Visited the toy brand on Tuesday. They want a remote-controlled soccer robot game for the table: four children, four goals, and a small robot that guards each goal and shoots back. It sells under their name and we make it, 50,000 sets a year, for ages eight and up. It is a toy-shop gift, so cost matters a great deal. Blue, green, orange and white must show on each robot and on its control.

What they need:
- It stands on a 700 mm square coffee table with the four controls stowed on it, and weighs under 2.5 kg ready to play. Parents will pick it up by one side.
- A robot covers its whole goal, from end to end in about a second. A shot reaches the goal opposite within half a second, and the next shot is ready within another half.
- Half an hour of play per charge. Their safety file covers a 3.7 V rechargeable supply in the robots, so we keep to that. They supply 5 V leads with Micro-USB plugs. A child must take a robot off the board for charging, and put it back, without tools.
- The controls run 50 hours on cells from any shop. Toy rules say that the cell cover opens only with a tool and that its fastener stays with the cover.
- Children will hold a robot still, or drive it against the side of the goal, with the control hard over. Nothing may strip or burn.
- A match is first to five. The score shows on the board, without electronics.
- Dry living rooms. EN 71 and EN 62115 apply.

On our side: we are a plastics moulder with a hand assembly line. Our presses take a moulding of at most 370 mm a side, and the line's screwdrivers hang from above, so every screw must be driven straight down into the work, turned over if need be.

## Design

**What a goalkeeper has to do**

I take a goal 316 mm wide and a robot 78 mm across, so the robot travels 238 mm. One second for that means 0.24 m/s. I estimate the robot at 76 g, or 0.75 N. Sliding friction at 0.3 takes 0.22 N, and reaching 0.28 m/s in 0.05 s takes 0.43 N, so the drive must push with about 0.65 N.

The ball is 35 mm across and weighs about 5 g, in two welded ABS half shells. It has some 0.4 m to go, so half a second needs 0.8 m/s. I aim at 1.5 m/s.

**On a rail, not on free wheels**

A free-running robot needs two drive motors and a third for the kick: twelve motors a set instead of eight. It also lets a child lose the goal. A robot on a rail needs one motor to slide and one to kick.

A driven wheel on that rail would be simplest, but even with the whole weight on it and a friction of 0.5 it pushes with only 0.37 N, less than the 0.43 N that the acceleration alone takes. So the robot has a pinion that runs on a rack.

**A board from one quarter, four times**

The corners must hold a handset 130 mm wide lying across the diagonal. That takes 139.5 mm of each side, and with the goal between them the board is 595 mm square. Neither a whole board nor half of one fits a 370 mm press. Four equal quarters do, from one tool.

- A centre ring and four seam plates, all 4 mm ABS, join the panels underneath with 24 screws driven from above through 7 mm wells in the pitch.
- Each quarter has a 0.2 mm self-adhesive PVC mat.
- Each rail, with its rack, is one ABS moulding 318 mm long, so the rack runs unbroken across the panel seam.
- Each corner dock holds a handset, stops two robots at its walls and has five flag sockets. There are 24 PP flags for 20 sockets.
- A polycarbonate fence closes each goal. Its pins drop into keyholes in the docks, and it bows when pushed.

Held by one side, the far half hangs from the seam: about 1.13 kg with its centre some 180 mm out, or 2.0 N m. The plates cross the seam over 36 + 36 + 24 = 96 mm. At 2 mm thick they would see 2,000 / (96 × 2² / 6) = 31 MPa. ABS yields near 40, so a jerk that doubles the load would take them to 62, past yield, and could drop the far half. At 4 mm they see 2,000 / (96 × 4² / 6) = 8 MPa, and 16 in such a jerk. The panels' seam walls have notches 4 mm high to let them through.

**Driving along the rack**

The motor is a flat 12 × 10 mm can that turns at 10,500 rpm under load. Three stages of 10 to 28 teeth, module 0.5, give 22 to 1. The rack pinion has 14 teeth of module 0.8, a radius of 5.6 mm, and hangs in the 11 mm gap between pitch and rail, reaching under the rail's lip to the rack.

- Speed: 10,500 / 22 / 60 × 2π × 5.6 = 0.28 m/s.
- Rated force: 0.45 N mm × 22 × 0.7 / 5.6 mm = 1.2 N, against 0.65 needed.

A stalled motor, with its fuse in the lead, would put 20 N mm on the output. A dry O-ring between hub and output gear grips with about 0.6 N per millimetre round a 4.2 mm seat and slips at 0.6 × π × 4.2 × 2.1 = 17 N mm. That is 3 N at the rack, and it is also the most that the drive can press on a finger in the way. While it slips the motor draws about 0.58 A; the controller drops that direction after 0.3 s above 0.45 A.

The output shaft is headed steel in two bronze bushes. With 3.2 N on the pinion, 2.6 mm beyond the lower bush, its 1.8 mm end sees about 15 MPa.

**Staying on the rail**

A keel 60 mm long runs in a 2 mm groove with about 0.25 mm of play, so the robot yaws by a quarter of a degree. Two runners slide on the rail and two acetal rollers carry the front on the pitch edge. Two hooks reach 1.4 mm under the rail's lip with 0.15 mm of play. They bear before the pinion, 0.6 mm below the rail, can touch it.

**A spring that shoots**

A solenoid is the obvious kicker. The shot needs 16 mJ in about 10 ms. If a small solenoid turns a tenth of its electrical power into work, that is 16 W, or over 4 A at 3.7 V, and a cell that fits gives 3 A. So a motor stores the energy slowly in a spring.

The spring, about 0.16 N/mm, is compressed by 15.7 mm when cocked and 6.7 mm when fired: 2.5 N and 1.1 N over a 9 mm stroke, or 16 mJ. A snail cam draws the striker back and drops it once a turn. At the top of the rise it needs 2.5 × (1.5 + 0.3 × 13) = 13.5 N mm, and guide friction brings that to about 15. Stages of 10 to 28, 10 to 28 and 10 to 64 teeth, 50 to 1, give 15.8 rated and 47 stalled. The cam turns at 209 rpm, one shot every 0.29 s.

The striker is a band round nearly the whole width of the robot's front, from 30 to 45.7 mm above the table, with the ball's middle at 42.5. It lands on a rubber pad. A switch behind its tail parks the cam on a dwell of 52 degrees, with the spring cocked.

**What each material is for**

At this volume every plastic piece except the mats is injection moulded, with 0.6 degrees of draft on most walls and ribs. Windows in the chassis floor let the core form the hooks without slides. The four colours are four resins in the same tools.

Motor pinions, output gears and cam gears are PA6. The step gears are acetal, one shape for all sixteen places. That puts acetal on acetal in the middle mesh of each train, so the line puts a dab of grease on that mesh before the cover goes on, and keeps it off the clutch's dry ring. Pins, screws, bushes, motors, switches and sticks are bought.

**Power and leads**

Each motor draws 0.8 × 0.45 / 1.5 = 0.24 A at its rated load. Two of them and the radio take 0.51 A, so a 300 mAh lithium polymer cell lasts 35 minutes. Four pairs of leads, from cell, motors and park switch, end in keyed plugs on the board. The cell's plug has a 2 mm pitch and the others 1.25, so it cannot go into a motor's socket. No lead leaves the robot.

**The handset**

It draws 30 mA at most. AAA cells of about 1,000 mAh last 33 hours and fail. Two AA cells of about 2,000 mAh last 67. The left stick rocks sideways to slide and the right one forward to shoot. The cell door has a tab and a captive M2 screw.

**Building and charging**

The chassis is filled from above: pins, rollers, pad, striker, spring and clutch. The shaft goes in, and the rack pinion is pressed on from below while the shaft's head is still open to an anvil. Then come gears, cover, motors, cell, board and cap. The robot rolls onto a loose rail, and the rail clips between two docks. For charging, the rail lifts out at an estimated 12 N an end and the robot rolls off. Three screws open the cap for service.

**Check against the brief**

- Table: met, 595 of 700 mm with the handsets in their docks.
- Mass: met by estimate, about 2.25 kg against 2.5; a tenth is little on an estimate, so the first set must be weighed.
- Lifting by one side: met by calculation, with 8 MPa in the ring and plates, and 16 in a jerk that doubles the load, against a yield near 40. The lift must be tested before the tools are released.
- Whole goal covered: met, as 238 mm of travel and 78 of robot make 316. End to end: 0.85 s at full speed, plus a short run-up.
- Shot: about 0.3 s at 1.5 m/s, to be tested. Next shot: met, 0.29 s of the 0.5 allowed.
- Half an hour at 3.7 V: 35 minutes by calculation, with both motors at rated load throughout; to be tested, as the margin is thin. Micro-USB: met.
- Robot out without tools: met by design; the clip force is to be tested.
- Handset: 67 hours on alkaline cells, against 50, met by calculation. Tool-only cover with captive screw: met.
- Held or blocked robot: the clutch and current limit protect the slide, and a resettable fuse is meant to protect the kick. Clutch slip depends on dry rubber and must be tested. Even if it sticks, a stalled motor puts at most 20 / 7 = 2.9 N on a tooth 1.1 mm high and 0.7 mm thick: 6 × 2.9 × 1.1 / (2.5 × 0.7²) = 16 MPa, where PA6 yields near 40. The kick motor stalls at 0.71 A and its fuse trips at 0.5; whether that is soon enough for the winding isn't shown, and the trip time must be measured.
- Score to five, colours, stowed controls: met, with five sockets a dock, coloured robots and stick caps, and four docks.
- Largest moulding: met, the fence at 330 of 370 mm. Screws: met, all upright.
- Dry rooms: met, without seals.
- EN 71 and EN 62115: to be tested. Cost: not costed; parts, tools and assembly must be priced before the tools are ordered.

Weak spots that stay open:
- The pitch is level and a striker reaches only to 176 mm from the centre, so a ball that stops in the middle is moved by hand.
- A ball slower than about 0.1 m/s can settle in the gap before the rail, where it sinks 0.9 mm.
- The ball does not pass behind a robot (32 mm of room) and is lifted out after a goal. We have yet to ask the brand whether children may free the ball by hand; if not, the base panels need a pitch that falls toward the goals, and a narrower gap.
- The kick motor has no brake and must stop within the dwell, or the robot shoots by itself. Its coast must be worked out before release; if it can pass 52 degrees, a half bridge that brakes must replace the motor's single transistor.

design.py (build123d, millimetres) builds the pieces and their assembly, and ends with product, the parts list, where each made piece names the folder of its shop programs. Its other words: bodies: what moves as one, the first standing still; joins: how the copies of a body hold; joints: a tree, each at 0 in the pose drawn; stops: copies that meet at the end of a range; couples: gears, screws, belts and cables; followers: pushed along until they touch; springs: their two ends; cables: drawn only; order: each copy with the way it comes from, and how far; show: about six seconds of the product at work; beside: lies by the product; yearly: how many are made in a year; spec: the ratings, loads, sizes and flows of such a product; drives: what moves each axis; tools: tool points with their payload. Part 1 of 3:

FILE: design.py
"""Four-player tabletop soccer game: an arena, four rail robots with a spring kicker, and four radio gamepads."""
from functools import cache
from math import acos, atan2, cos, degrees, pi, radians, sin, sqrt, tan

from build123d import *


# ---- Moulding and fastening
DRAFT = 0.6  # degrees, on walls, ribs and bosses
RIB = 1.2  # root of a rib
PLAY = 0.2  # between moulded pieces that pass each other
BIG_SCREW, BIG_PILOT, BIG_CLEAR, BIG_BOSS = 2.9, 2.3, 3.2, 6.4  # thread-forming screws of the arena
SMALL_SCREW, SMALL_PILOT, SMALL_CLEAR, SMALL_BOSS = 2.2, 1.7, 2.4, 4.8  # those of robots and gamepads
SHORT_SCREW, LONG_SCREW = 6.5, 9.5
SMALL_WELL = 5  # the bore that sinks a small screw's head

# ---- Base panel: one quarter of the board, with its origin at the centre spot
HALF = 595 / 2
CORNER = 220  # where the cut corner begins along a side
GOAL = 158  # half the width of a goal
PITCH_EDGE, PITCH_Z, MAT = 218, 25, 0.2  # the pitch is level
PANEL_TOP = PITCH_Z - MAT
PANEL_WALL = 1.6
TROUGH_Z = 11
LEDGE_EDGE, LEDGE_Z = 236, 15  # floor of the gap in which the rack pinion runs
LEDGE_SLOT_END, LEDGE_SLOT_Y, LEDGE_SLOT_WIDTH = 58, 230, 3  # slot in that floor, on each side of the seam
RIM_IN, RIM_OUT = 293.2, 295.2
PITCH_HOLE, PITCH_HOLE_FLOOR = 7, 13
RING_HOLES = [(12, 38), (38, 12)]
PLATE_HOLES = [(12, 180), (38, 205)]
PANEL_RIBS, PANEL_RIB_DEPTH = (60, 110, 160), 9
PANEL_FEET, FOOT_D, FOOT_BORE = [(110, 110)], 8, 5.4
TROUGH_MARK, MARK_D = (109, 262), 6  # ring above the foot under each trough
RING_IN, RING_OUT, PLATE = 34, 46, 4  # joining plates under the seams, which carry the far half when the board is lifted by one side
PLATE_OUTLINE = [(17, 174), (44, 201), (44, 210)]
PLATE_BOSS_Z = PITCH_HOLE_FLOOR - PANEL_WALL

# ---- Rail: its origin lies under the middle of the lip, at table level
RAIL_EDGE, RAIL_WIDTH, RAIL_WALL = 229, 20, 1.7
GROOVE_Y, GROOVE_WIDTH, GROOVE_DEPTH = 4.5, 2, 2
RAIL_POST_Y, RAIL_PEGS, RAIL_PEG = 12.5, ((40, 0.1), (130, 1.5)), 5  # each peg's place, and its play along the rail
# A sprung finger at each end clips the rail into the docks: about 12 N lifts an end out, and the robot then rolls off the rail for charging.
CLIP_WIDTH, CLIP_THICK, CLIP_BARB, CLIP_Z, CLIP_END = 5, 1.3, 0.8, 15, 11.6
RACK_MODULE, RACK_PINION_TEETH, RACK_SHIFT, RACK_BACKLASH = 0.8, 14, 0.25, 0.12
RACK_TOP = PITCH_Z - GROOVE_DEPTH - 1.6
RACK_PITCH = pi * RACK_MODULE
RACK_PINION_R = RACK_MODULE * RACK_PINION_TEETH / 2

# ---- Corner dock: its origin is where the faces of its two goal walls would meet, at table level
DOCK_WALL, DOCK_DRAFT, DOCK_EDGE_R = 1.6, 1, 1.2
DECK_Z, DOCK_Z, PARAPET = 36, 60, 15
NOTCH_TOP, NOTCH_FLOOR, NOTCH_DEPTH = 40, 30, 6
FLAG_SOCKETS, MIDDLE_SOCKET, SOCKET_D, SOCKET_DEPTH = [(8, 64), (8, 106)], 36, 2.7, 7
BAND_GROOVE, BAND_GROOVE_WIDTH, BAND_GROOVE_Z = 73, 7.5, 42
FENCE_GROOVE, FENCE_GROOVE_WIDTH, FENCE_GROOVE_Z = 128, 5, 36
BAND_CENTRE, FENCE_CENTRE = 3.5, 5  # of the grooves' round backs, behind the wall's face
FENCE_MOUTH = 2.4  # the fence's groove is a keyhole: its mouth passes the web, but not the pin
KEY_WIDTH, KEY_OUT = 3, 1.5  # rib that guides the rail's end down
DOCK_SCREWS, TOWER_D, TOWER_BORE, TOWER_SEAT = [(52, 52), (48, 118), (118, 48)], 10.4, 7, 23

# ---- Fence: its origin is the middle of the lower edge of its inner face
FENCE_Y, FENCE_HEIGHT, FENCE_WALL, FENCE_PIN = 295.4, 50, 1.8, 4.4
FENCE_Z = TROUGH_Z + 0.3  # it stands on its pins, clear of the panel, so that it springs back when pushed out
CATCH_WIDTH, CATCH_Z, CATCH_HEIGHT, CATCH_OUT = 24, 34, 7, 4

# ---- Ball and flag
BALL_D, BALL_WALL, BALL_AT = 35, 1.2, (58, -57)
POLE_D, POLE_LENGTH, FINIAL_D = 2.5, 38, 3.6
PENNANT_LENGTH, PENNANT_HEIGHT, PENNANT_THICK = 16, 10, 1.2
FLAG_PAIRS, FLAG_STEP, FLAG_ROW = 3, 44, 75

# ---- Robot, outside: its origin is the middle of its underside, +y faces the pitch
ROBOT_Y, ROBOT_Z = 224.5, 30
COLOURS = ["Blue", "Green", "Orange", "White"]
STANDS_AT = [26, -38, 16, -9]  # along each rail, to the player's right
ROBOT_R, ROBOT_BACK, ROBOT_HIP, FLANK_R, HIP_R = 39.5, 39, (31.5, -25.5), 25, 14
BACK_R = (ROBOT_HIP[0] ** 2 + (ROBOT_BACK + ROBOT_HIP[1]) ** 2) / (2 * (ROBOT_BACK + ROBOT_HIP[1]))
WALL, SEAM_Z = 1.5, 16
CAP_Z, DOME_R, DOME_Y = 41, 110, -3
CAP_RIM_Z, CAP_RIM_FALL = 32.5, 2  # the rim is lower at the back by this much
BAND_Z, BAND_RIM_Z = 39, 34.5
BAND_OUTLINE = [(0, 24), (15.5, 24), (25.5, 9.5), (45, 9.5), (45, 45)]
RECESS_OUTLINE, RECESS_Z = [(9.5, -2.5), (22.5, 11), (22.5, 26)], 36.5
BADGE_OUTLINE, BADGE_Z = [(11.5, 1), (0, 16.5), (-11.5, 1)], 38
CAP_SCREW, DIMPLE_Z = (22.5, 23.5), 37.5
DIMPLE_OUTLINE = [(-3.4, -2.6), (9, -7), (9, 7), (-3.4, 2.6)]  # opens outward from each cap screw
PORT_ANGLE, PORT_WIDTH, PORT_Z = -13, 8.6, (23.1, 26.9)  # charging slot
KNOB_ANGLE, KNOB_SLOT, KNOB_Z = 23, 6.4, (23.8, 27.9)
KNOB_WIDTH, KNOB_HEIGHT, KNOB_LENGTH, KNOB_LUG = 3.8, 3.3, 5.2, 1.8
STRIKER_EDGE, STRIKER_GAP = 7, 0.4  # the upright seams at the striker's ends, and its room when the cam has drawn it in

# ---- Robot, running gear
KEEL_LENGTH, KEEL_WIDTH, KEEL_POINT = 60, 1.85, 2
# Two hooks under the rail's lip take the drive's rearing and a hand's lift; they bear before the rack pinion can touch the rail.
HOOKS, HOOK_LENGTH, HOOK_THICK, HOOK_TOE, HOOK_PLAY, HOOK_LEAD = (-16, 27), 10, 2.6, 1.7, 0.15, (1.5, 0.5)
RUNNER_AT, RUNNER_LENGTH = (22, -17), 12
ROLLER_AT, ROLLER_D, ROLLER_WIDTH = (21, 12.5), 14, 3
ROLLER_Z = PITCH_Z - ROBOT_Z + ROLLER_D / 2
PIN_D, GEAR_PINS, ROLLER_PIN, CAM_PIN_D, CAM_PIN, PIN_TOP = 1.5, (14, 10), 10, 2, 16, 16.5  # ISO 2338
PIN_SEAT, PIN_RUN = 0.05, 0.15  # a pin's clearance in its seats, and in what turns on it
SHAFT_D, SHAFT_TIP, SHAFT_HEAD, SHAFT_HEAD_HEIGHT, SHAFT_END = 2, 1.8, 3.4, 0.8, -13.1
BUSH_D, BUSH_LENGTH, BUSH_RUN = 4, 3, 0.04  # bronze bushes of the output shaft
PRESS = 0.04  # interference of plastic on steel
RACK_PINION_TOP, RACK_PINION_Z = RACK_TOP - ROBOT_Z - 0.6, SHAFT_END - 0.9  # its bore is blind, and stops on the shaft's end
GATE_DIMPLE, GATE_DEPTH, GATE_R = 2.2, 0.6, 3.2  # the rack pinion's gate lies below its face

# ---- Robot, gear trains: three levels, the motor's at the top
MODULE, PINION_TEETH, WHEEL_TEETH, CAM_TEETH = 0.5, 10, 28, 64
SHIFT, BACKLASH, FACE, LEVEL = 0.4, 0.05, 2.5, 2.8
GEAR_Z = 6.8  # underside of the lowest wheels
WEB_SUNK, ROLLER_WEB = 1.2, 1.4  # the wheels' webs, which take the gates, lie below hub and rim
OUTPUT_AT, SLIDE_TRAIN = (-26, -1.1), (-60, -40, 90)  # the last axis, and the direction to each next one
CAM_AT, KICK_TRAIN = (0, 2), (-35, 0, 120)
# An O-ring, fitted dry and squeezed 15 % between hub and drum, presses with 0.6 N/mm and slips on its seat at 17 mN m,
# between the motor's rated 7 and its stall at 20: against a dock or a hand the motor keeps turning.
CLUTCH_RING, CLUTCH_SEAT, CLUTCH_DRUM, CLUTCH_Z, CLUTCH_TOP, CLUTCH_FLANGE = (4, 1.5), 4.2, 6.7, 2.3, 5.6, 1
CLUTCH_SLIP = 0.6 * pi * CLUTCH_SEAT ** 2 / 2  # N mm
GEAR_BOSS = 3.6
COVER_Z, COVER_TOP, COVER_LIP, LIP_ENDS_Y = 15.3, 16.8, 2, 10
COVER_SCREW, TOWER_AT = (27.5, -19), (0, -31)
MOTOR_D, MOTOR_FLATS, MOTOR_LENGTH, MOTOR_SHAFT, MOTOR_TAB_Y = 12, 10, 15, 1, 4  # N20 can
MOTOR_RPM, MOTOR_RATED, MOTOR_STALL, TRAIN_EFFICIENCY = 10500, 0.00045, 0.0015, 0.7  # under load; N m
MOTOR_OHMS, FUSE_OHMS = 4.6, 0.6  # a motor that stands, and the cold resettable fuse in its lead
CRADLE_HEIGHT = 5

# ---- Robot, kicker
STROKE, OVERRUN, CAM_R, CAM_Z = 9, 1.2, 13, 3.8  # the stop pad gives about 1 under a kick at nothing
CAM_DWELL, CAM_DROP, CAM_RISE = -60, -112, 270  # the dwell's ends, and the rise's sweep before it
CAM_EASE = 0.3  # the rise flattens by this share toward its top, where the spring is strongest
TONGUE_WIDTH, TONGUE_Z, TONGUE_TOP, TAIL_Y, FOLLOWER_D = 14, 1.6, 3.4, -15.5, 3.5
SEAT_Y, SEAT_THICK, SEAT_WIDTH = 18.7, 2, 6.6  # post that takes the spring in front and the pad behind
SPRING_D, SPRING_WIRE, SPRING_COILS, SPRING_FREE, SPRING_Z, SPRING_END = 6.5, 0.45, 12, 31.5, 6.3, 36.5  # 2.5 N cocked and 1.1 N fired: 16 mJ
# A shelf and two skirts close the gaps that a kick opens; the skirts run between floor and cover and keep the striker level.
STRIKER_TOP, STRIKER_LAND, SHELF_TOP, SHELF_DEPTH = SEAM_Z - 0.3, 0.6, 14.7, STROKE + 0.5
SKIRT_X, SKIRT_END, WEB_THICK, GUSSET_LENGTH, GUSSET_HEIGHT = 36.3, -3.5, 1.5, 6, 8
PEG_LENGTH, PEG_WIDTH, PEG_HEIGHT = 2.5, 1.4, 4  # blades inside the spring's ends
BUFFER, BUFFER_ROUND = (6, 4.5, 2), 0.5  # rubber stop pad
PARK_BODY, PARK_GAP, PARK_PRESSED, PARK_TRAVEL = (8, 6, 4.5), 1.2, 0.8, 1.2  # detector switch

# ---- Robot, electrics
BOARD, BOARD_Z, BOARD_INSET = 1.2, 22.3, 1.8
BOARD_TOP = BOARD_Z + BOARD
BOARD_OUTLINE = [(-26, -40), (26, -40), (26, -12.5), (12.5, -12.5), (12.5, 9), (-7, 9), (-7, -13.5), (-26, -13.5)]
BOARD_SCREW = (21.5, -17.5)
PICOBLADE = {"pitch": 1.25, "hole": 0.5, "body": (3.2, 4.25, 4.2), "offset": -0.45, "plug_top": 5.4}  # Molex 53047
PH = {"pitch": 2, "hole": 0.75, "body": (4.5, 5.9, 6), "offset": 0.55, "plug_top": 8}  # JST B2B-PH-K
SOCKETS = {"cell": ((-4.6, 5), PH), "slide": ((-3.5, -5.8), PICOBLADE), "kick": ((9, -0.4), PICOBLADE), "park": ((9, -6.8), PICOBLADE)}
WIRE, SOCKET_FLOOR, SOCKET_WALL = 0.9, 1.2, 0.5
USB_INSET, SWITCH_INSET = 4.7, 6.05
SIDE_SWITCH = {"body": (8.6, 4.7, 4.4), "turn": 90, "pins": (-2, 0, 2), "legs": (-4.1, 4.1)}  # SK-12D07: width, across the lever, along it
TOP_SWITCH = {"body": (8.5, 3.7, 3.5), "turn": 0, "pins": (-2.5, 0, 2.5), "legs": ()}  # SS-12D00
SWITCH_LEVER, SWITCH_TRAVEL, PIN_HOLE, LEG_HOLE = (2, 1.5), 2, 0.9, 1.5
CELL, CELL_Y = (31.5, 20, 6), 20.5  # pouch cell 602030

# ---- Gamepad: its origin lies under the middle between the sticks, +y faces the pitch
PAD_FROM_CENTRE = 312
PAD_OUTLINE = [(18.5, -26), (41.5, -43.5), (53.5, -42.5), (65, -20), (56.5, 7), (36.5, 27.5)]
PAD_TOP_OUTLINE = [(20, -16), (43, -33), (50, -32), (58.5, -18.5), (51.5, 5), (34.5, 22.5)]
PAD_CORNER, PAD_WALL = 5, 1.6
PAD_SEAM, PAD_RIM, PAD_Z, PAD_FOOT = 11, 20, 31, 2.5
GRIP_FROM, GRIP_SLOPE = -10, 11  # the top falls away over the grips
PANEL_OUTLINE, PANEL_PROUD = [(16.5, -30), (11.5, -12)], 1
SCOOP_OUTLINE, SCOOP_SLOPE = [(9, 10), (23, 30)], 11
STICK_X, STICK_HOLE, STICK_TILT = 28.5, 15.5, 12
STICK_CAP_D, STICK_CAP_Z, STICK_CAP_HEIGHT = 14, 33, 4
STICK_BODY, STICK_PIVOT, STICK_STEM, STICK_BALL = (17, 17, 5), 2.6, 3, 8.8
STICK_PINS = [(-2.5, -7), (0, -7), (2.5, -7), (-5.5, 7), (5.5, 7)]  # track, wiper, track and two frame legs
STICK_TURNS = {-1: 0, 1: 90}  # the left stick rocks sideways, the right one forward
LAMP_Y, LAMP_Z, LAMP_PITCH, PAD_SWITCH_SLOT = 14, 25, 2.54, (6, 3)
PAD_BOARD_Z, PAD_BOARD_OUTLINE = 20.2, [(39, -16.5), (39, 15), (34, 20)]
PAD_BOARD_TOP = PAD_BOARD_Z + BOARD
PAD_BOARD_SCREW, PAD_BOARD_POST, PAD_SOCKET, PAD_WIRE = (34.5, -12.5), (20, 17.5), (33, 13), 0.7
PAD_SCREWS, PAD_SCREW_DEPTHS, PAD_WELL_Z = [(48, -27), (45.5, 5)], (7.5, 10.5), 17
AA_D, AA_LENGTH, AA_STEP = 14.3, 50.3, 14.8  # IEC LR6, 14.5 x 50.5 at most
BAY_Y, BAY_HALF, BAY_ROOF, BAY_WALL, AA_Z = -2, (27, 15.2), 16.4, 1.4, 8.9  # bay for two IEC LR6 cells
DOOR, DOOR_HALF, DOOR_SCREW_Y, DOOR_TAB, DOOR_EAR_Z = 1.4, (30, 16.4), 19, 8, 3.2
# The door's screw is captive: its thread is run through a hole of tapping size in the door, where its neck then turns freely.
DOOR_SCREW, DOOR_SCREW_LENGTH, DOOR_THREAD, DOOR_NECK, DOOR_HOLE = 2, 8, 3, 1.4, 1.6  # M2
INSERT_D, INSERT_LENGTH, INSERT_BOSS, TAB_ROOM = 3, 3, 6.2, 0.5
STRIP, CONTACT_X, CONTACT_WIDTH, CONTACT_Z = 0.3, 28.4, 10, 1.6
CONTACT_TAG, TAG_WIDTH, BARB, BARB_AT = 3, 2, 0.2, 10
DIMPLE_D, DIMPLE_HEIGHT = 2, 0.8  # it lies behind the bay's end wall, where only a cell's plus pole reaches it
CELL_SPRING_D, CELL_SPRING_WIRE, CELL_SPRING_COILS, CELL_SPRING_FREE = 4.8, 0.45, 4, 8.8  # 3 to 5 N on cells of 49.2 to 50.5


# ---------------------------------------------------------------- shapes that many pieces use
def both(*places):
    """Each place, and its mirror image across x = 0."""
    return [(side * x, y) for x, y in places for side in (1, -1)]


def crossed(places):
    """Each place, and its mirror image across the diagonal."""
    return [p for x, y in places for p in ((x, y), (y, x))]


def whole(half):
    """A symmetric outline from its right half."""
    return [*half, *[(-x, y) for x, y in reversed(half) if x]]


def rectangle(x, y, width, depth):
    return [(x - width / 2, y - depth / 2), (x + width / 2, y - depth / 2), (x + width / 2, y + depth / 2), (x - width / 2, y + depth / 2)]


def polar(r, angle, about=(0, 0)):
    return about[0] + r * cos(radians(angle)), about[1] + r * sin(radians(angle))


def lean(height, draft=DRAFT):
    return abs(height) * tan(radians(draft))


def inset(points, by):
    """A counter-clockwise outline with each side moved inward."""
    corners, moved = [Vector(*p) for p in points], []
    for before, at, after in zip(corners[-1:] + corners, corners, corners[1:] + corners[:1]):
        a, b = (Vector(-way.Y, way.X).normalized() for way in (at - before, after - at))
        moved.append(tuple(at + (a + b) * (by / (1 + a.dot(b))))[:2])
    return moved


def lofted(*sections):
    """A ruled solid through sections of (outline, z, corner radius)."""
    with BuildPart() as solid:
        for points, z, corner in sections:
            with BuildSketch(Plane.XY.offset(z)) as section:
                Polygon(*points, align=None)
                if corner:
                    fillet(section.vertices(), corner)
        loft(ruled=True)
    return solid.part


def prism(points, root, tip, draft=DRAFT, corner=0):
    """An outline at height root, drawn up or down to tip with draft."""
    return lofted((points, root, corner), (inset(points, lean(tip - root, draft)), tip, corner))


def rib(at, width, depth, root, tip, draft=DRAFT):
    return prism(rectangle(*at, width, depth), root, tip, draft)


def post(at, d, root, tip, draft=DRAFT):
    """A round boss, or the core of a bore: d at height root, with draft toward tip."""
    plane = Plane((*at, root), z_dir=(0, 0, 1 if tip > root else -1))
    if draft:
        return Solid.make_cone(d / 2, d / 2 - lean(tip - root, draft), abs(tip - root), plane)
    return Solid.make_cylinder(d / 2, abs(tip - root), plane)


def bore(at, d, start, end):
    return post(at, d, start, end, 0)


def mouth(at, d, z, into, size=0.3):
    """The lead-in of a hole that runs from z up (into = 1) or down (-1)."""
    return post(at, d + 2 * size, z, z + into * size, 45)


def pilot(at, d, start, end):
    """A hole with a lead-in at its start."""
    return bore(at, d, start, end).fuse(mouth(at, d, start, 1 if end > start else -1))


def screw_hole(at, d, start, end):
    """A cored hole for a thread-forming screw: with draft, and d at half its depth."""
    wide = d + lean(end - start)
    return post(at, wide, start, end).fuse(mouth(at, wide - 0.1, start, 1 if end > start else -1))


def gear_outline(teeth, module, shift, backlash, addendum=1.0):
    """Involute teeth of 20 degrees, the first one on +x."""
    pitch = module * teeth / 2
    base, tip, root = pitch * cos(radians(20)), pitch + module * (addendum + shift), pitch - module * (1.25 - shift)
    involute = lambda r: degrees(tan(acos(base / r)) - acos(base / r))
    thick = degrees((module * (pi / 2 + 2 * shift * tan(radians(20))) - backlash) / (2 * pitch)) + involute(pitch)
    start = max(base, root)
    radii = [start + (tip - start) * (k / 4) ** 1.6 for k in range(5)]
    foot, step = thick - involute(start), 360 / teeth
    with BuildSketch() as outline:
        with BuildLine():
            for middle in (k * step for k in range(teeth)):
                for side in (-1, 1):
                    Spline(*[polar(r, middle + side * (thick - involute(r))) for r in radii])
                    if root < base:
                        Line(polar(root, middle + side * foot), polar(base, middle + side * foot))
                ThreePointArc(*[polar(tip, middle + side * (thick - involute(tip))) for side in (-1, 0, 1)])
                ThreePointArc(*[polar(root, middle + turn) for turn in (foot, step / 2, step - foot)])
        make_face()
    return outline.sketch


def pinion_outline():
    return gear_outline(PINION_TEETH, MODULE, SHIFT, BACKLASH, 0.85)


def wheel_outline(teeth):
    return gear_outline(teeth, MODULE, -SHIFT, BACKLASH)


def train(last, teeth, directions):
    """(axis, turn) of each gear from the last wheel back to the motor's pinion, with their teeth in mesh."""
    gears = [(last, 0)]
    for direction in directions:
        at, turn = gears[-1]
        gears.append((polar(MODULE * (teeth + PINION_TEETH) / 2, direction, at), direction + 180 + (180 + (direction - turn) * teeth) / PINION_TEETH))
        teeth = WHEEL_TEETH
    return gears


SLIDE_GEARS, KICK_GEARS = train(OUTPUT_AT, WHEEL_TEETH, SLIDE_TRAIN), train(CAM_AT, CAM_TEETH, KICK_TRAIN)
STEP_GEARS = [(*gears[k], GEAR_Z + (k - 1) * LEVEL) for gears in (SLIDE_GEARS, KICK_GEARS) for k in (1, 2)]
MOTORS = [SLIDE_GEARS[3], KICK_GEARS[3]]
RACK_LINE = ROBOT_Y - OUTPUT_AT[1] + RACK_PINION_R + RACK_SHIFT * RACK_MODULE - RAIL_EDGE
KEEL_Y = ROBOT_Y - RAIL_EDGE - GROOVE_Y
PANEL_HOLES = RING_HOLES + crossed(PLATE_HOLES)
DOCK_TOWERS = [(GOAL + x, GOAL + y) for x, y in DOCK_SCREWS]
RACK_TIP = RACK_LINE - RACK_MODULE  # the rail's lip overhangs this far


# ---------------------------------------------------------------- arena
PANEL_CORNER = CORNER - (DOCK_WALL + PLAY) * sqrt(2)  # the dock's skirt covers the panel's corner
PITCH_OUTLINE = [(0, 0), (PITCH_EDGE, 0), (PITCH_EDGE, GOAL - PLAY), (GOAL - PLAY, PITCH_EDGE), (0, PITCH_EDGE)]


@cache
def panel_body(wall):
    """Trough floor, ledge and pitch as one solid; with a wall, the room under them."""
    slab = [(0, 0), (HALF, 0), (HALF, PANEL_CORNER), (PANEL_CORNER, HALF), (0, HALF)]
    ledge = [(0, 0), (LEDGE_EDGE, 0), (LEDGE_EDGE, GOAL - PLAY), *PITCH_OUTLINE[2:4], (GOAL - PLAY, LEDGE_EDGE), (0, LEDGE_EDGE)]
    with BuildPart() as body:
        add([prism(inset(outline, wall), 0, top - wall) for outline, top in ((slab, TROUGH_Z), (ledge, LEDGE_Z), (PITCH_OUTLINE, PANEL_TOP))])
    return body.part


def seam_notches():
    """Where the joining plates pass under a panel's two seam walls."""
    spans = [(RING_IN, RING_OUT), (PLATE_OUTLINE[0][1], PLATE_OUTLINE[-1][1])]
    notches = [rib((0, (a + b) / 2), 6 * PANEL_WALL, b - a + 1, 0, PLATE) for a, b in spans]
    return notches + [notch.mirror(Plane((0, 0, 0), z_dir=(1, -1, 0))) for notch in notches]


def make_base_panel():
    under = PANEL_TOP - PANEL_WALL
    floor = TROUGH_Z - PANEL_WALL
    with BuildPart() as panel:
        add(panel_body(0))
        add(panel_body(PANEL_WALL), mode=Mode.SUBTRACT)
        add(seam_notches(), mode=Mode.SUBTRACT)
        # rim behind each half trough
        rim, length = (RIM_IN + RIM_OUT) / 2, GOAL - PLAY - lean(TROUGH_Z)
        middle = lean(TROUGH_Z) + length / 2
        add([rib((middle, rim), length, RIM_OUT - RIM_IN, TROUGH_Z, PANEL_TOP), rib((rim, middle), RIM_OUT - RIM_IN, length, TROUGH_Z, PANEL_TOP)])
        # ribs and feet under the pitch and the troughs
        for place in PANEL_RIBS:
            end = min(PITCH_EDGE, PITCH_EDGE + GOAL - place - 1) - 1
            add([rib(((end + 1) / 2, place), end - 1, RIB, under, under - PANEL_RIB_DEPTH), rib((place, (end + 1) / 2), RIB, end - 1, under, under - PANEL_RIB_DEPTH)])
        feet = [(at, under) for at in PANEL_FEET] + [(at, floor) for at in crossed([TROUGH_MARK])]
        add([post(at, FOOT_D + 2 * lean(z), z, 0) for at, z in feet])
        add([post(at, FOOT_BORE, 0, z) for at, z in feet], mode=Mode.SUBTRACT)
        with BuildSketch(Plane.XY.offset(TROUGH_Z)):
            with Locations(*crossed([TROUGH_MARK])):
                Circle(MARK_D / 2)
                Circle(MARK_D / 2 - 1, mode=Mode.SUBTRACT)
        extrude(amount=-0.3, mode=Mode.SUBTRACT)
        # screw wells in the pitch, each with a socket below for a joining plate's boss
        add([post(at, PITCH_HOLE + 3, under, PLATE_BOSS_Z - 1.5) for at in PANEL_HOLES])
        add([post(at, PITCH_HOLE, PANEL_TOP, PITCH_HOLE_FLOOR) for at in PANEL_HOLES], mode=Mode.SUBTRACT)
        add([post(at, BIG_BOSS + 0.6, PLATE_BOSS_Z - 1.5, PLATE_BOSS_Z, 10) for at in PANEL_HOLES], mode=Mode.SUBTRACT)
        # towers that carry the dock
        add([post(at, TOWER_D, TROUGH_Z, PANEL_TOP) for at in DOCK_TOWERS])
        add([post(at, TOWER_BORE, floor, TOWER_SEAT - PANEL_WALL) for at in DOCK_TOWERS], mode=Mode.SUBTRACT)
        add([post(at, BIG_BOSS + 0.7, PANEL_TOP, TOWER_SEAT, 10) for at in DOCK_TOWERS], mode=Mode.SUBTRACT)
        add([bore(at, BIG_CLEAR, 0, PANEL_TOP) for at in PANEL_HOLES + DOCK_TOWERS], mode=Mode.SUBTRACT)
        # slots for the rails' pegs, which take up the panels' scatter in length
        for x, play in RAIL_PEGS:
            for wider, depth, taper in ((0.1, PANEL_WALL, 0), (0.7, 0.3, 45)):
                for at, turn in zip(crossed([(x, RAIL_EDGE + RAIL_POST_Y)]), (0, 90)):
                    with BuildSketch(Plane((*at, TROUGH_Z), x_dir=(1, 0, 0), z_dir=(0, 0, -1))):
                        SlotCenterToCenter(play, RAIL_PEG + wider, rotation=turn)
                    extrude(amount=depth, taper=taper, mode=Mode.SUBTRACT)
        # slots in the ledges, under the rails' lips
        start = PANEL_WALL + PLAY
        middle, length = (start + LEDGE_SLOT_END) / 2, LEDGE_SLOT_END - start
        add([rib((middle, LEDGE_SLOT_Y), length, LEDGE_SLOT_WIDTH, LEDGE_Z, LEDGE_Z - PANEL_WALL, 0), rib((LEDGE_SLOT_Y, middle), LEDGE_SLOT_WIDTH, length, LEDGE_Z, LEDGE_Z - PANEL_WALL, 0)], mode=Mode.SUBTRACT)
    return panel.part


RING_SCREWS = [p for x, y in RING_HOLES for p in both((x, y), (x, -y))]


def make_centre_ring():
    with BuildPart() as ring:
        with BuildSketch():
            Circle(RING_OUT)
            Circle(RING_IN, mode=Mode.SUBTRACT)
        extrude(amount=PLATE)
        add([post(at, BIG_BOSS, PLATE, PLATE_BOSS_Z) for at in RING_SCREWS])
        add([screw_hole(at, BIG_PILOT, PLATE_BOSS_Z, 0) for at in RING_SCREWS], mode=Mode.SUBTRACT)
    return ring.part


PLATE_Y = PLATE_HOLES[0][1]


def make_seam_plate():
    screws = both(*[(x, y - PLATE_Y) for x, y in PLATE_HOLES])
    with BuildPart() as plate:
        with BuildSketch() as outline:
            Polygon(*whole([(x, y - PLATE_Y) for x, y in PLATE_OUTLINE]), align=None)
            fillet(outline.vertices(), 3)
        extrude(amount=PLATE)
        add([post(at, BIG_BOSS, PLATE, PLATE_BOSS_Z) for at in screws])
        add([screw_hole(at, BIG_PILOT, PLATE_BOSS_Z, 0) for at in screws], mode=Mode.SUBTRACT)
    return plate.part


MAT_OUTLINE = inset(PITCH_OUTLINE, lean(PANEL_TOP))


def make_pitch_mat():
    with BuildPart() as mat:
        with BuildSketch():
            Polygon(*MAT_OUTLINE, align=None)
            with Locations(*PANEL_HOLES):
                Circle(PITCH_HOLE / 2, mode=Mode.SUBTRACT)
        extrude(amount=MAT)
    return mat.part


RAIL_LENGTH = 2 * (GOAL - PLAY)
KEY_Y = GROOVE_Y + 0.5
BARB_TIP = GOAL + lean(CLIP_Z, DOCK_DRAFT) + CLIP_BARB


def clip_room():
    """The column in which the rail's right finger stands."""
    return rib((RAIL_LENGTH / 2, RAIL_POST_Y), 4 * CLIP_THICK, CLIP_WIDTH, PITCH_Z - RAIL_WALL, CLIP_END)


def rail_clip():
    """That finger: its barb goes in at 30 degrees and comes out at 45, so it does not lock itself."""
    end, under = RAIL_LENGTH / 2, PITCH_Z - RAIL_WALL
    face = BARB_TIP - CLIP_BARB - PLAY / 2
    with BuildPart() as clip:
        with BuildSketch(Plane.XZ):
            Polygon((end - CLIP_THICK, under), (face - CLIP_THICK + 0.3, CLIP_END), (face, CLIP_END), (BARB_TIP, CLIP_END + (BARB_TIP - face) / tan(radians(30))),
                    (BARB_TIP, CLIP_Z - CLIP_BARB), (face, CLIP_Z - CLIP_BARB + BARB_TIP - face), (end, under), align=None)
        extrude(amount=RAIL_WIDTH, both=True)
        add(clip_room(), mode=Mode.INTERSECT)
    return clip.part


def make_rail():
    under = PITCH_Z - RAIL_WALL
    tip, root = RACK_TIP, RACK_LINE + 1.25 * RACK_MODULE
    back = GROOVE_Y + GROOVE_WIDTH / 2 + RAIL_WALL
    half = lambda y: RACK_PITCH / 4 - RACK_BACKLASH / 2 + (y - RACK_LINE) * tan(radians(20))
    count = int(RAIL_LENGTH / 2 / RACK_PITCH) - 1
    with BuildPart() as rail:
        with BuildSketch(Plane.XY.offset(under)):
            Rectangle(RAIL_LENGTH, RAIL_WIDTH, align=(Align.CENTER, Align.MIN))
        extrude(amount=RAIL_WALL)
        add(rib((0, RAIL_WIDTH - 0.9), RAIL_LENGTH, 1.8, under, TROUGH_Z))
        add(rib((0, (tip + back) / 2), RAIL_LENGTH, back - tip, under, RACK_TOP, 0))
        # the rack hangs under the lip
        rack = [(-RAIL_LENGTH / 2, root)]
        for x in (k * RACK_PITCH for k in range(-count, count + 1)):
            rack += [(x - half(root), root), (x - half(tip), tip), (x + half(tip), tip), (x + half(root), root)]
        add(prism(rack + [(RAIL_LENGTH / 2, root), (RAIL_LENGTH / 2, root + RAIL_WALL), (-RAIL_LENGTH / 2, root + RAIL_WALL)], RACK_TOP, LEDGE_Z))
        # groove for the robot's keel
        add(rib((0, GROOVE_Y), RAIL_LENGTH + 2, GROOVE_WIDTH, PITCH_Z, PITCH_Z - GROOVE_DEPTH), mode=Mode.SUBTRACT)
        # locating pegs, and at each end a sprung finger and a notch for the dock's rib
        pegs = both(*[(x, RAIL_POST_Y) for x, _ in RAIL_PEGS])
        add([post(at, RAIL_PEG + 0.15, under, TROUGH_Z - PANEL_WALL) for at in pegs])
        add([post(at, RAIL_PEG - 2.2, TROUGH_Z - PANEL_WALL, under) for at in pegs], mode=Mode.SUBTRACT)
        add([rail_clip(), rail_clip().mirror(Plane.YZ)])
        add([rib(at, 2 * KEY_OUT + PLAY, KEY_WIDTH + 3 * PLAY, LEDGE_Z, PITCH_Z) for at in both((RAIL_LENGTH / 2, KEY_Y))], mode=Mode.SUBTRACT)
    return rail.part


DOCK_SIDE, DOCK_FRONT, DOCK_CORNER = HALF - GOAL, PITCH_EDGE - GOAL, CORNER - GOAL
DOCK_OUTLINE = [(0, DOCK_FRONT), (DOCK_FRONT, 0), (DOCK_SIDE, 0), (DOCK_SIDE, DOCK_CORNER), (DOCK_CORNER, DOCK_SIDE), (0, DOCK_SIDE)]
DIAGONAL = Plane((0, 0, 0), z_dir=(1, -1, 0))
DOCK_RAIL = RAIL_EDGE - GOAL


@cache
def dock_body(wall):
    """Deck and parapet as one solid; with a wall, the room inside."""
    bend = DOCK_FRONT + PARAPET * (sqrt(2) - 1)
    deck = [(PARAPET, bend), (bend, PARAPET), (2 * DOCK_SIDE, PARAPET), (PARAPET, 2 * DOCK_SIDE)]
    flare = (NOTCH_TOP - NOTCH_FLOOR) / 2 / NOTCH_DEPTH
    notch = whole([(NOTCH_FLOOR / 2, DOCK_Z - NOTCH_DEPTH), (NOTCH_TOP / 2 + flare, DOCK_Z + 1)])
    with BuildPart() as body:
        add(prism(inset(DOCK_OUTLINE, wall), 0, DOCK_Z - wall, DOCK_DRAFT))
        add(prism(inset(deck, -wall), DECK_Z - wall, DOCK_Z, -DOCK_DRAFT), mode=Mode.SUBTRACT)
        with BuildSketch(Plane((0, 0, 0), x_dir=(-1, 1, 0), z_dir=(1, 1, 0))):
            Polygon(*inset(notch, -wall), align=None)
        extrude(amount=DOCK_SIDE / 2, mode=Mode.SUBTRACT)
        if not wall:
            fillet([edge for edge in body.edges() if edge.center().Z > 1], DOCK_EDGE_R)
    return body.part


def dock_grooves(wall):
    """The upright grooves for a fence's pin and for a partition band, in both goal walls."""
    with BuildPart() as band:
        for height in (BAND_GROOVE_Z - wall, DOCK_Z + 1):
            with BuildSketch(Plane.XY.offset(height)):
                with Locations((0, BAND_GROOVE)):
                    SlotCenterToCenter(2 * BAND_CENTRE, BAND_GROOVE_WIDTH + 2 * (wall + lean(height - BAND_GROOVE_Z)))
        loft(ruled=True)
    with BuildPart() as keyhole:
        add(post((FENCE_CENTRE, FENCE_GROOVE), FENCE_GROOVE_WIDTH + 2 * wall, FENCE_GROOVE_Z - wall, DOCK_Z + 1, -DRAFT))
        add(rib((0, FENCE_GROOVE), 2 * FENCE_CENTRE, FENCE_MOUTH + 2 * wall, FENCE_GROOVE_Z - wall, DOCK_Z + 1, -DRAFT))
    return [side for groove in (band.part, keyhole.part) for side in (groove, groove.mirror(DIAGONAL))]


def dock_sockets():
    return [(at, DOCK_Z) for at in crossed(FLAG_SOCKETS)] + [((MIDDLE_SOCKET, MIDDLE_SOCKET), DOCK_Z - NOTCH_DEPTH)]


def panel_room():
    """What the base panel takes of the dock's lower part: all but the corner skirt."""
    reach = DOCK_SIDE + DOCK_CORNER - DOCK_WALL * sqrt(2)
    return prism([(-5, -5), (reach + 5, -5), (-5, reach + 5)], 0, TROUGH_Z, DOCK_DRAFT)


def rail_windows():
    """Openings behind the rail's ends: one through which the core forms the rib's underside, and one that the barb catches in."""
    windows = [rib((0, DOCK_RAIL + KEY_Y), 4 * DOCK_WALL, KEY_WIDTH + 0.6, TROUGH_Z, RACK_TOP), rib((0, DOCK_RAIL + RAIL_POST_Y), 4 * DOCK_WALL, CLIP_WIDTH + 1, TROUGH_Z, CLIP_Z + 0.05)]
    return windows + [window.mirror(DIAGONAL) for window in windows]


def make_corner_dock():
    with BuildPart() as room:
        add(dock_body(DOCK_WALL))
        add(dock_grooves(DOCK_WALL), mode=Mode.SUBTRACT)
        add([post(at, SOCKET_D + 4.2, z, z - SOCKET_DEPTH - RIB) for at, z in dock_sockets()], mode=Mode.SUBTRACT)
        add([post(at, BIG_BOSS + 0.2, DECK_Z, TOWER_SEAT) for at in DOCK_SCREWS], mode=Mode.SUBTRACT)
    with BuildPart() as dock:
        add(dock_body(0))
        add(room.part, mode=Mode.SUBTRACT)
        add(panel_room(), mode=Mode.SUBTRACT)
        key = rib((0.1, DOCK_RAIL + KEY_Y), 2 * KEY_OUT, KEY_WIDTH, RACK_TOP, BAND_GROOVE_Z - 1)
        add([key, key.mirror(DIAGONAL)])
        add(rail_windows() + dock_grooves(0), mode=Mode.SUBTRACT)
        add([pilot(at, SOCKET_D, z, z - SOCKET_DEPTH) for at, z in dock_sockets()], mode=Mode.SUBTRACT)
        add([screw_hole(at, BIG_PILOT, TOWER_SEAT, DECK_Z - DOCK_WALL) for at in DOCK_SCREWS], mode=Mode.SUBTRACT)
    return dock.part


FENCE_HALF, FENCE_PIN_AT = GOAL - 0.5, (GOAL + FENCE_CENTRE, GOAL + FENCE_GROOVE - FENCE_Y)


def make_fence():
    pin_x, pin_y = FENCE_PIN_AT
    high, web = DOCK_Z - FENCE_Z, FENCE_WALL / 2
    edge = FENCE_HALF + lean(pin_y - web)
    drafted = lambda low: rib((0, (low + high) / 2), 3 * GOAL, high - low, 0, FENCE_PIN - pin_y).rotate(Axis.X, 90)
    pin_foot, flange_foot = FENCE_GROOVE_Z - FENCE_Z - lean(pin_y + FENCE_PIN / 2), PANEL_TOP - FENCE_Z + 0.5
    with BuildPart() as pins:  # each on a web; they drop into the docks' keyholes
        with BuildSketch(Plane.XY.offset(pin_foot)):
            Polygon(*rectangle((FENCE_HALF - web + pin_x) / 2, pin_y, pin_x - FENCE_HALF + web, FENCE_WALL), align=None)
            with Locations(FENCE_PIN_AT):
                Circle(FENCE_PIN / 2)
            mirror(about=Plane.YZ)
        extrude(amount=high - pin_foot)
        add(drafted(pin_foot), mode=Mode.INTERSECT)
    with BuildPart() as fence:
        # a return flange at each end, down to the trough's rim
        with BuildSketch(Plane.XY.offset(flange_foot)):
            Polygon((FENCE_HALF - FENCE_WALL, 0), (edge - FENCE_WALL, pin_y - web), (edge, pin_y - web), (FENCE_HALF, 0), align=None)
            mirror(about=Plane.YZ)
        extrude(amount=high - flange_foot)
        add(drafted(flange_foot), mode=Mode.INTERSECT)
        add(pins.part)
        with BuildSketch(Plane.XZ) as pane:
            Rectangle(2 * FENCE_HALF, FENCE_HEIGHT, align=(Align.CENTER, Align.MIN))
            fillet(pane.vertices(), 1)
        extrude(amount=-FENCE_WALL)
        # the catch in the middle: a hood over a window
        add(rib((0, CATCH_Z + CATCH_HEIGHT / 2), CATCH_WIDTH, CATCH_HEIGHT, 0, CATCH_OUT).rotate(Axis.X, 90))
        add(rib((0, CATCH_Z + CATCH_HEIGHT / 2 - FENCE_WALL), CATCH_WIDTH - 2 * FENCE_WALL, CATCH_HEIGHT, CATCH_OUT, -FENCE_WALL).rotate(Axis.X, 90), mode=Mode.SUBTRACT)
    return fence.part


def make_flag():
    with BuildPart() as flag:
        Cylinder(POLE_D / 2, POLE_LENGTH, align=(Align.CENTER, Align.CENTER, Align.MIN))
        chamfer(flag.edges().group_by(Axis.Z)[0], 0.4)
        with Locations((0, 0, POLE_LENGTH)):
            Sphere(FINIAL_D / 2)
        with BuildSketch(Plane.XZ) as pennant:
            with Locations((0, POLE_LENGTH - FINIAL_D / 2 - 0.5)):
                Rectangle(PENNANT_LENGTH + POLE_D / 2, PENNANT_HEIGHT, align=(Align.MIN, Align.MAX))
            fillet(pennant.vertices().group_by(Axis.X)[-1], 2)
        extrude(amount=PENNANT_THICK / 2, both=True)
    return flag.part


def ball_half(collar):
    """A half shell; with a collar, the spigot that centres the other half for welding."""
    inner = BALL_D / 2 - BALL_WALL
    with BuildPart() as half:
        with BuildSketch(Plane.XZ):
            Circle(BALL_D / 2)
            Circle(inner, mode=Mode.SUBTRACT)
            Rectangle(BALL_D, BALL_D, align=(Align.MIN, Align.MIN), mode=Mode.INTERSECT)
            if collar:
                Polygon((inner - 1.1, -collar), (inner - 0.15, -collar), (inner - 0.05, 0), (inner + 0.3, 0), (inner - 1.25, 7), align=None)
        revolve(axis=Axis.Z)
    return half.part


def make_ball_top():
    return ball_half(1.5)


def make_ball_bottom():
    return ball_half(0)


# ---------------------------------------------------------------- robot
def robot_outline(by):
    """The robot from above, moved inward: a round front, two flat flanks and a flatter back."""
    x, y = ROBOT_HIP
    with BuildSketch() as outline:
        with BuildLine():
            ThreePointArc((ROBOT_R, 0), (0, ROBOT_R), (-ROBOT_R, 0))
            Line((-ROBOT_R, 0), (-x, y))
            ThreePointArc((-x, y), (0, -ROBOT_BACK), (x, y))
            Line((x, y), (ROBOT_R, 0))
        make_face()
        fillet(outline.vertices().group_by(Axis.Y)[-1], FLANK_R)
        fillet(outline.vertices().group_by(Axis.Y)[0], HIP_R)
        if by:
            offset(amount=-by)
    return outline.sketch


def robot_prism(by, root, tip, draft=DRAFT):
    """That outline at height root, drawn up or down to tip with draft."""
    with BuildPart() as solid:
        with BuildSketch(Plane.XY.offset(root)):
            add(robot_outline(by))
        extrude(amount=abs(tip - root), taper=draft)
    return solid.part if tip > root else solid.part.mirror(Plane.XY.offset(root))


def on_back(angle, inward=0, z=0):
    """A place on the robot's back wall, with -y pointing out."""
    return Pos(0, BACK_R - ROBOT_BACK, z) * Rot(0, 0, angle) * Pos(0, inward - BACK_R)


def back_windows(top, less=0):
    """The charging slot and the knob's slot, as notches up from the seam: to their sills (0) or their lintels (1)."""
    return [on_back(angle) * rib((0, 0), width + 0.2 - less, 8, SEAM_Z, heights[top]) for angle, width, heights in ((PORT_ANGLE, PORT_WIDTH, PORT_Z), (KNOB_ANGLE, KNOB_SLOT, KNOB_Z))]


def chamfered(wall, rim, angle):
    """All that lies under a chamfer which starts at the rim's height."""
    return robot_prism(wall / cos(radians(angle)) - lean(rim - SEAM_Z + 1, angle), SEAM_Z - 1, CAP_Z + 1, angle)


@cache
def cap_body(wall):
    """The cap as one solid; with a wall, the room inside."""
    band = BAND_OUTLINE[1:]
    band = inset(whole(band), wall - lean(BAND_Z - CAP_RIM_Z + 4, 20))
    with BuildPart() as front:
        add(prism(band, CAP_RIM_Z - 4, BAND_Z - wall, 20))
        add(chamfered(wall, BAND_RIM_Z, 40), mode=Mode.INTERSECT)
    with BuildPart() as body:
        with Locations((0, DOME_Y, CAP_Z - DOME_R)):
            Sphere(DOME_R - wall, rotation=(0, 90, 0))
        add(Pos(0, CAP_RIM_FALL) * chamfered(wall, CAP_RIM_Z, 45), mode=Mode.INTERSECT)
        add(prism(inset(whole(RECESS_OUTLINE), -wall / 2), RECESS_Z - wall, CAP_Z + 1, -25), mode=Mode.SUBTRACT)
        add(front.part)
        add(prism(inset(BADGE_OUTLINE, wall), RECESS_Z - wall, BADGE_Z - wall, 15, 1.2))
        add(robot_prism(wall, SEAM_Z, CAP_Z + 1), mode=Mode.INTERSECT)
        for x, y in both(CAP_SCREW):
            dimple = prism(inset(DIMPLE_OUTLINE, -wall), DIMPLE_Z - wall, CAP_Z, -15, 2.5 + wall)
            add(Pos(x, y) * Rot(0, 0, degrees(atan2(y, x))) * dimple, mode=Mode.SUBTRACT)
    return body.part


CAP_SCREW_Z = COVER_TOP + WALL
MOTOR_TOP = COVER_TOP + MOTOR_LENGTH


def cap_wells():
    return [post(at, SMALL_WELL, DIMPLE_Z, CAP_SCREW_Z) for at in both(CAP_SCREW)]


def make_cap():
    with BuildPart() as room:
        add(cap_body(WALL))
        for x, y in both(CAP_SCREW):  # screw wells, each tied to the wall
            add(post((x, y), SMALL_WELL + 2.8, CAP_Z, COVER_TOP), mode=Mode.SUBTRACT)
            add(Pos(x, y) * Rot(0, 0, degrees(atan2(y, x))) * rib((4, 0), 6, 1.6, CAP_Z, COVER_TOP + 0.3), mode=Mode.SUBTRACT)
        add(post(TOWER_AT, SMALL_BOSS + 0.2, CAP_Z, BOARD_TOP), mode=Mode.SUBTRACT)  # boss for the screw from below
        add([rib(at, 4, RIB, CAP_Z, MOTOR_TOP + 1.1) for at, _ in MOTORS], mode=Mode.SUBTRACT)  # keep the motors in their cradles
    with BuildPart() as cap:
        add(cap_body(0))
        add(room.part, mode=Mode.SUBTRACT)
        add(cap_wells() + back_windows(1), mode=Mode.SUBTRACT)
        add([bore(at, SMALL_CLEAR, COVER_TOP, CAP_SCREW_Z) for at in both(CAP_SCREW)], mode=Mode.SUBTRACT)
        add(screw_hole(TOWER_AT, SMALL_PILOT, BOARD_TOP, BOARD_TOP + 10), mode=Mode.SUBTRACT)
    return cap.part


def ahead_of(y, z0, z1, draft=DRAFT):
    """All that lies nearer the pitch than y."""
    return prism(rectangle(0, y + ROBOT_R, 3 * ROBOT_R, 2 * ROBOT_R), z0, z1, draft)


SPRING_START = SEAT_Y + SEAT_THICK
PARK_Y = TAIL_Y - PARK_GAP - PARK_BODY[1] / 2
ROLLER_CRADLES = [(x, y + side * (ROLLER_WIDTH / 2 + 2.6)) for x, y in both(ROLLER_AT) for side in (-1, 1)]
CRADLE_TOP = ROLLER_Z + PIN_D / 2
BEARING_END = RACK_PINION_TOP + PLAY


def spring_peg(y, way):
    """A blade inside the spring's end, from the seat at y."""
    with BuildPart() as peg:
        with BuildSketch(Plane.YZ):
            with Locations((y, SPRING_Z)):
                Polygon(*[(way * along, side * high) for along, high, side in ((0, PEG_HEIGHT / 2, -1), (PEG_LENGTH, PEG_HEIGHT / 4, -1), (PEG_LENGTH, PEG_HEIGHT / 4, 1), (0, PEG_HEIGHT / 2, 1))], align=None)
        extrude(amount=PEG_WIDTH / 2, both=True)
    return peg.part


def peg_window(y, way, z):
    """The opening through which the mould reaches that blade from height z."""
    return rib((0, y + way * PEG_LENGTH / 2), PEG_WIDTH + 1, PEG_LENGTH + 0.6, z, SPRING_Z)


LIP_Y, TOE_TOP = ROBOT_Y - RAIL_EDGE, PITCH_Z - RAIL_WALL - ROBOT_Z - HOOK_PLAY
HOOK_BACK, TOE_TIP = LIP_Y + PLAY, LIP_Y - RACK_TIP + PLAY


def hook_windows():
    """The openings in the floor through which the mould forms the top of each hook's toe."""
    width = HOOK_BACK - TOE_TIP + 0.5
    return [rib((x, HOOK_BACK + 0.1 - width / 2), HOOK_LENGTH + 0.6, width, WALL, TOE_TOP - HOOK_LEAD[1]) for x in HOOKS]


def tower_well():
    return post(TOWER_AT, SMALL_WELL + 0.2, 0, BOARD_Z - WALL)

def make_chassis():
    rail = PITCH_Z - ROBOT_Z
    with BuildPart() as tongues:  # they close the cap's notches up to the two slots
        add(robot_prism(0, SEAM_Z, CAP_Z))
        add(robot_prism(WALL - lean(CAP_Z - SEAM_Z), CAP_Z, SEAM_Z), mode=Mode.SUBTRACT)
        add(Compound(back_windows(0, PLAY)), mode=Mode.INTERSECT)
    with BuildPart() as chassis:
        add(robot_prism(0, SEAM_Z, 0))
        add(robot_prism(WALL, SEAM_Z, WALL), mode=Mode.SUBTRACT)
        add(ahead_of(STRIKER_EDGE - lean(SEAM_Z), SEAM_Z, 0), mode=Mode.SUBTRACT)
        add(robot_prism(WALL + lean(SEAM_Z) + STRIKER_GAP, 0, WALL, 0))
        add(tongues.part)
        # a keel in the rail's groove and runners on its top
        keel = [(KEEL_LENGTH / 2 - KEEL_POINT, -KEEL_WIDTH / 2), (KEEL_LENGTH / 2, -KEEL_WIDTH / 4), (KEEL_LENGTH / 2, KEEL_WIDTH / 4), (KEEL_LENGTH / 2 - KEEL_POINT, KEEL_WIDTH / 2)]
        add(prism(whole([(x, KEEL_Y + y) for x, y in keel]), 0, rail - GROOVE_DEPTH + 0.3))
        add([rib(at, RUNNER_LENGTH, KEEL_WIDTH, 0, rail) for at in both(RUNNER_AT)])
        # hooks under the rail's lip, each toe with a lead-in at both ends
        front, toe_y, toe = HOOK_BACK + HOOK_THICK, (HOOK_BACK + TOE_TIP) / 2 + 0.15, HOOK_BACK - TOE_TIP + 0.1
        add([rib((x, (front + TOE_TIP) / 2), HOOK_LENGTH, front - TOE_TIP, 0, TOE_TOP - HOOK_TOE) for x in HOOKS])
        add(hook_windows(), mode=Mode.SUBTRACT)
        add([lofted((rectangle(x, toe_y, HOOK_LENGTH - PLAY, toe), TOE_TOP - HOOK_LEAD[1], 0), (rectangle(x, toe_y, HOOK_LENGTH - 2 * HOOK_LEAD[0], toe), TOE_TOP, 0)) for x in HOOKS])
        # neck with a seat at each end for the output shaft's bushes
        add(post(OUTPUT_AT, BUSH_D + 2.2, 0, BEARING_END))
        add([pilot(OUTPUT_AT, BUSH_D - PRESS, end, end + into * BUSH_LENGTH) for end, into in ((WALL, -1), (BEARING_END, 1))], mode=Mode.SUBTRACT)
        add(post(OUTPUT_AT, BUSH_D - 1, WALL, BEARING_END), mode=Mode.SUBTRACT)
        # seats of the gear pins
        add([post(at, GEAR_BOSS + 0.2, WALL, z - 0.1) for at, _, z in STEP_GEARS])
        add([pilot(at, PIN_D + PIN_SEAT, z - 0.1, PIN_TOP - GEAR_PINS[n % 2]) for n, (at, _, z) in enumerate(STEP_GEARS)], mode=Mode.SUBTRACT)
        add(bore(CAM_AT, 4.4, -1, CAM_Z - 0.1))
        add(pilot(CAM_AT, CAM_PIN_D + PIN_SEAT, CAM_Z - 0.1, PIN_TOP - CAM_PIN), mode=Mode.SUBTRACT)
        # roller windows with a cradle for each end of the pin
        add([rib(at, 4.5, 4.8, 0, CRADLE_TOP, 0) for at in ROLLER_CRADLES])
        add([rib(at, ROLLER_D + 0.8, ROLLER_WIDTH + 2 * PLAY, 0, CRADLE_TOP, 0) for at in both(ROLLER_AT)], mode=Mode.SUBTRACT)
        for x, y in both(ROLLER_AT):
            with BuildSketch(Plane.XZ.offset(-y)):
                with Locations((x, ROLLER_Z + 1)):
                    SlotCenterToCenter(2, PIN_D + PIN_SEAT, rotation=90)
            extrude(amount=ROLLER_PIN / 2 + 0.15, both=True, mode=Mode.SUBTRACT)
        # guide ribs of the striker, and the post between spring and stop pad
        add([rib(at, RIB, 42, WALL, TONGUE_TOP + 0.1, 0) for at in both((TONGUE_WIDTH / 2 + PLAY + RIB / 2, TAIL_Y + 21))])
        add(rib((0, SEAT_Y + SEAT_THICK / 2), SEAT_WIDTH, SEAT_THICK, WALL, SPRING_Z + SPRING_D / 2 + 0.3))
        add(peg_window(SPRING_START, 1, -1), mode=Mode.SUBTRACT)
        add(spring_peg(SPRING_START - 0.4, 1))
        # pocket of the park switch, open toward the striker
        add(rib((0, PARK_Y - 0.1), PARK_BODY[0] + 2 * RIB, PARK_BODY[1] + 2 * RIB - 0.2, WALL, WALL + 2.5, 0))
        add([rib((0, PARK_Y), PARK_BODY[0] + 0.1, PARK_BODY[1] + 0.1, WALL, SEAM_Z, 0), rib((0, PARK_Y + 3), 4, PARK_BODY[1], WALL, SEAM_Z, 0)], mode=Mode.SUBTRACT)
        # screw posts for cover and cap, and the tower of the screw from below
        add([post(at, SMALL_BOSS, WALL, COVER_Z) for at in both(CAP_SCREW, COVER_SCREW)])
        add([screw_hole(at, SMALL_PILOT, COVER_Z, WALL + 1) for at in both(CAP_SCREW, COVER_SCREW)], mode=Mode.SUBTRACT)
        add(post(TOWER_AT, SMALL_WELL + 3, WALL, BOARD_Z))
        add([tower_well(), bore(TOWER_AT, SMALL_CLEAR, 0, BOARD_Z)], mode=Mode.SUBTRACT)
    return chassis.part


FOLLOWER_Y = CAM_AT[1] - CAM_R - FOLLOWER_D / 2


SLOT_WIDTH, TONGUE_END = SEAT_WIDTH + 0.6, ROBOT_R - SHELF_DEPTH - 0.5


def striker_lead_in():
    """The hollow of the striker's top: its sloping edge slips under the cap's rim."""
    return robot_prism(STRIKER_LAND, STRIKER_TOP, SHELF_TOP, 45)


def over_tongue(z):
    """The room behind the striker's webs, from height z up."""
    return rib((0, 0), TONGUE_WIDTH + 2, 2 * ROBOT_R, z, SEAM_Z, 0) - ahead_of(TONGUE_END, 0, SEAM_Z)


def make_striker():
    ends, under, web_x = STRIKER_EDGE + STRIKER_GAP, SHELF_TOP - RIB, (SLOT_WIDTH + WEB_THICK) / 2
    skirt = COVER_Z - PLAY, WALL + PLAY
    with BuildPart() as inside:
        # the shelf, with a notch for each screw post
        with BuildSketch(Plane.XY.offset(under)):
            Circle(ROBOT_R)
            with Locations((0, -SHELF_DEPTH)):
                Circle(ROBOT_R, mode=Mode.SUBTRACT)
            with Locations(*[(x, y - STROKE / 2) for x, y in both(CAP_SCREW)]):
                SlotCenterToCenter(STROKE, SMALL_BOSS + 3 * PLAY, rotation=90, mode=Mode.SUBTRACT)
        extrude(amount=RIB)
        add(ahead_of(ends, SHELF_TOP, under), mode=Mode.INTERSECT)
        # two webs that carry the tongue, the spring's seat between them, and the skirts' roots
        add([rib(at, WEB_THICK, ROBOT_R - TONGUE_END + 1, SHELF_TOP, TONGUE_Z) for at in both((web_x, (ROBOT_R + TONGUE_END) / 2))])
        add(rib((0, SPRING_END + 1.1), 2 * web_x, 2.4, SHELF_TOP, TONGUE_Z))
        add([rib(at, 3, 6, SHELF_TOP, skirt[1]) for at in both((SKIRT_X + 1, ends + 3))])
        add([rib(at, RIB, ROBOT_R / 2 - SKIRT_END, *skirt) for at in both((SKIRT_X - RIB / 2, (ROBOT_R / 2 + SKIRT_END) / 2))])
        add(robot_prism(WALL / 2, 0, STRIKER_TOP, 0), mode=Mode.INTERSECT)
        add(over_tongue(0), mode=Mode.SUBTRACT)
    with BuildPart() as tongue:  # with a gusset to each web
        for x, _ in both((web_x, 0)):
            with BuildSketch(Plane.YZ.offset(x)):
                Polygon((TONGUE_END - GUSSET_LENGTH, TONGUE_TOP), (TONGUE_END + 0.5, TONGUE_TOP), (TONGUE_END + 0.5, TONGUE_TOP + GUSSET_HEIGHT), align=None)
            add(extrude(amount=RIB, both=True, mode=Mode.PRIVATE) & rib((x, TONGUE_END), RIB, 3 * GUSSET_LENGTH, TONGUE_TOP, SHELF_TOP))
        add(rib((0, (TAIL_Y + ROBOT_R) / 2), TONGUE_WIDTH, ROBOT_R - TAIL_Y, TONGUE_Z, TONGUE_TOP, 0))
        add(over_tongue(0), mode=Mode.INTERSECT)
    with BuildPart() as striker:
        add(robot_prism(0, SEAM_Z, 0))
        add(ahead_of(ends, STRIKER_TOP, 0), mode=Mode.INTERSECT)
        add([robot_prism(WALL - lean(SHELF_TOP), 0, SHELF_TOP), striker_lead_in()], mode=Mode.SUBTRACT)
        add(inside.part)
        add(tongue.part)
        # the follower that the cam draws back
        with BuildSketch(Plane.XY.offset(TONGUE_TOP)):
            with Locations((0, FOLLOWER_Y)):
                Circle(FOLLOWER_D / 2)
                Rectangle(FOLLOWER_D, FOLLOWER_Y - TAIL_Y, align=(Align.CENTER, Align.MAX))
        extrude(amount=GEAR_Z - 0.4 - TONGUE_TOP)
        # slots round the cam's pin and the spring's post; the second one's end lands on the pad
        with BuildSketch(Plane.XY.offset(TONGUE_Z)):
            with Locations((0, CAM_AT[1] - (STROKE + OVERRUN) / 2)):
                SlotCenterToCenter(STROKE + OVERRUN, 5, rotation=90)
            with Locations((0, SEAT_Y - BUFFER[2] - STROKE)):
                RectangleRounded(SLOT_WIDTH, TONGUE_END + 1 - SEAT_Y + BUFFER[2] + STROKE, 0.4, align=(Align.CENTER, Align.MIN))
        extrude(amount=TONGUE_TOP - TONGUE_Z, mode=Mode.SUBTRACT)
        add(peg_window(SPRING_END, -1, SHELF_TOP), mode=Mode.SUBTRACT)
        add(spring_peg(SPRING_END + 0.4, -1))
    return striker.part


def motor_prism(at, grow, root, tip, draft):
    """The outline of a motor's can, grown on all sides."""
    with BuildPart() as solid:
        for z, more in ((root, grow), (tip, grow - lean(tip - root, draft))):
            with BuildSketch(Plane.XY.offset(z)):
                with Locations(at):
                    Circle(MOTOR_D / 2 + more)
                    Rectangle(MOTOR_FLATS + 2 * more, 2 * MOTOR_D, mode=Mode.INTERSECT)
        loft(ruled=True)
    return solid.part
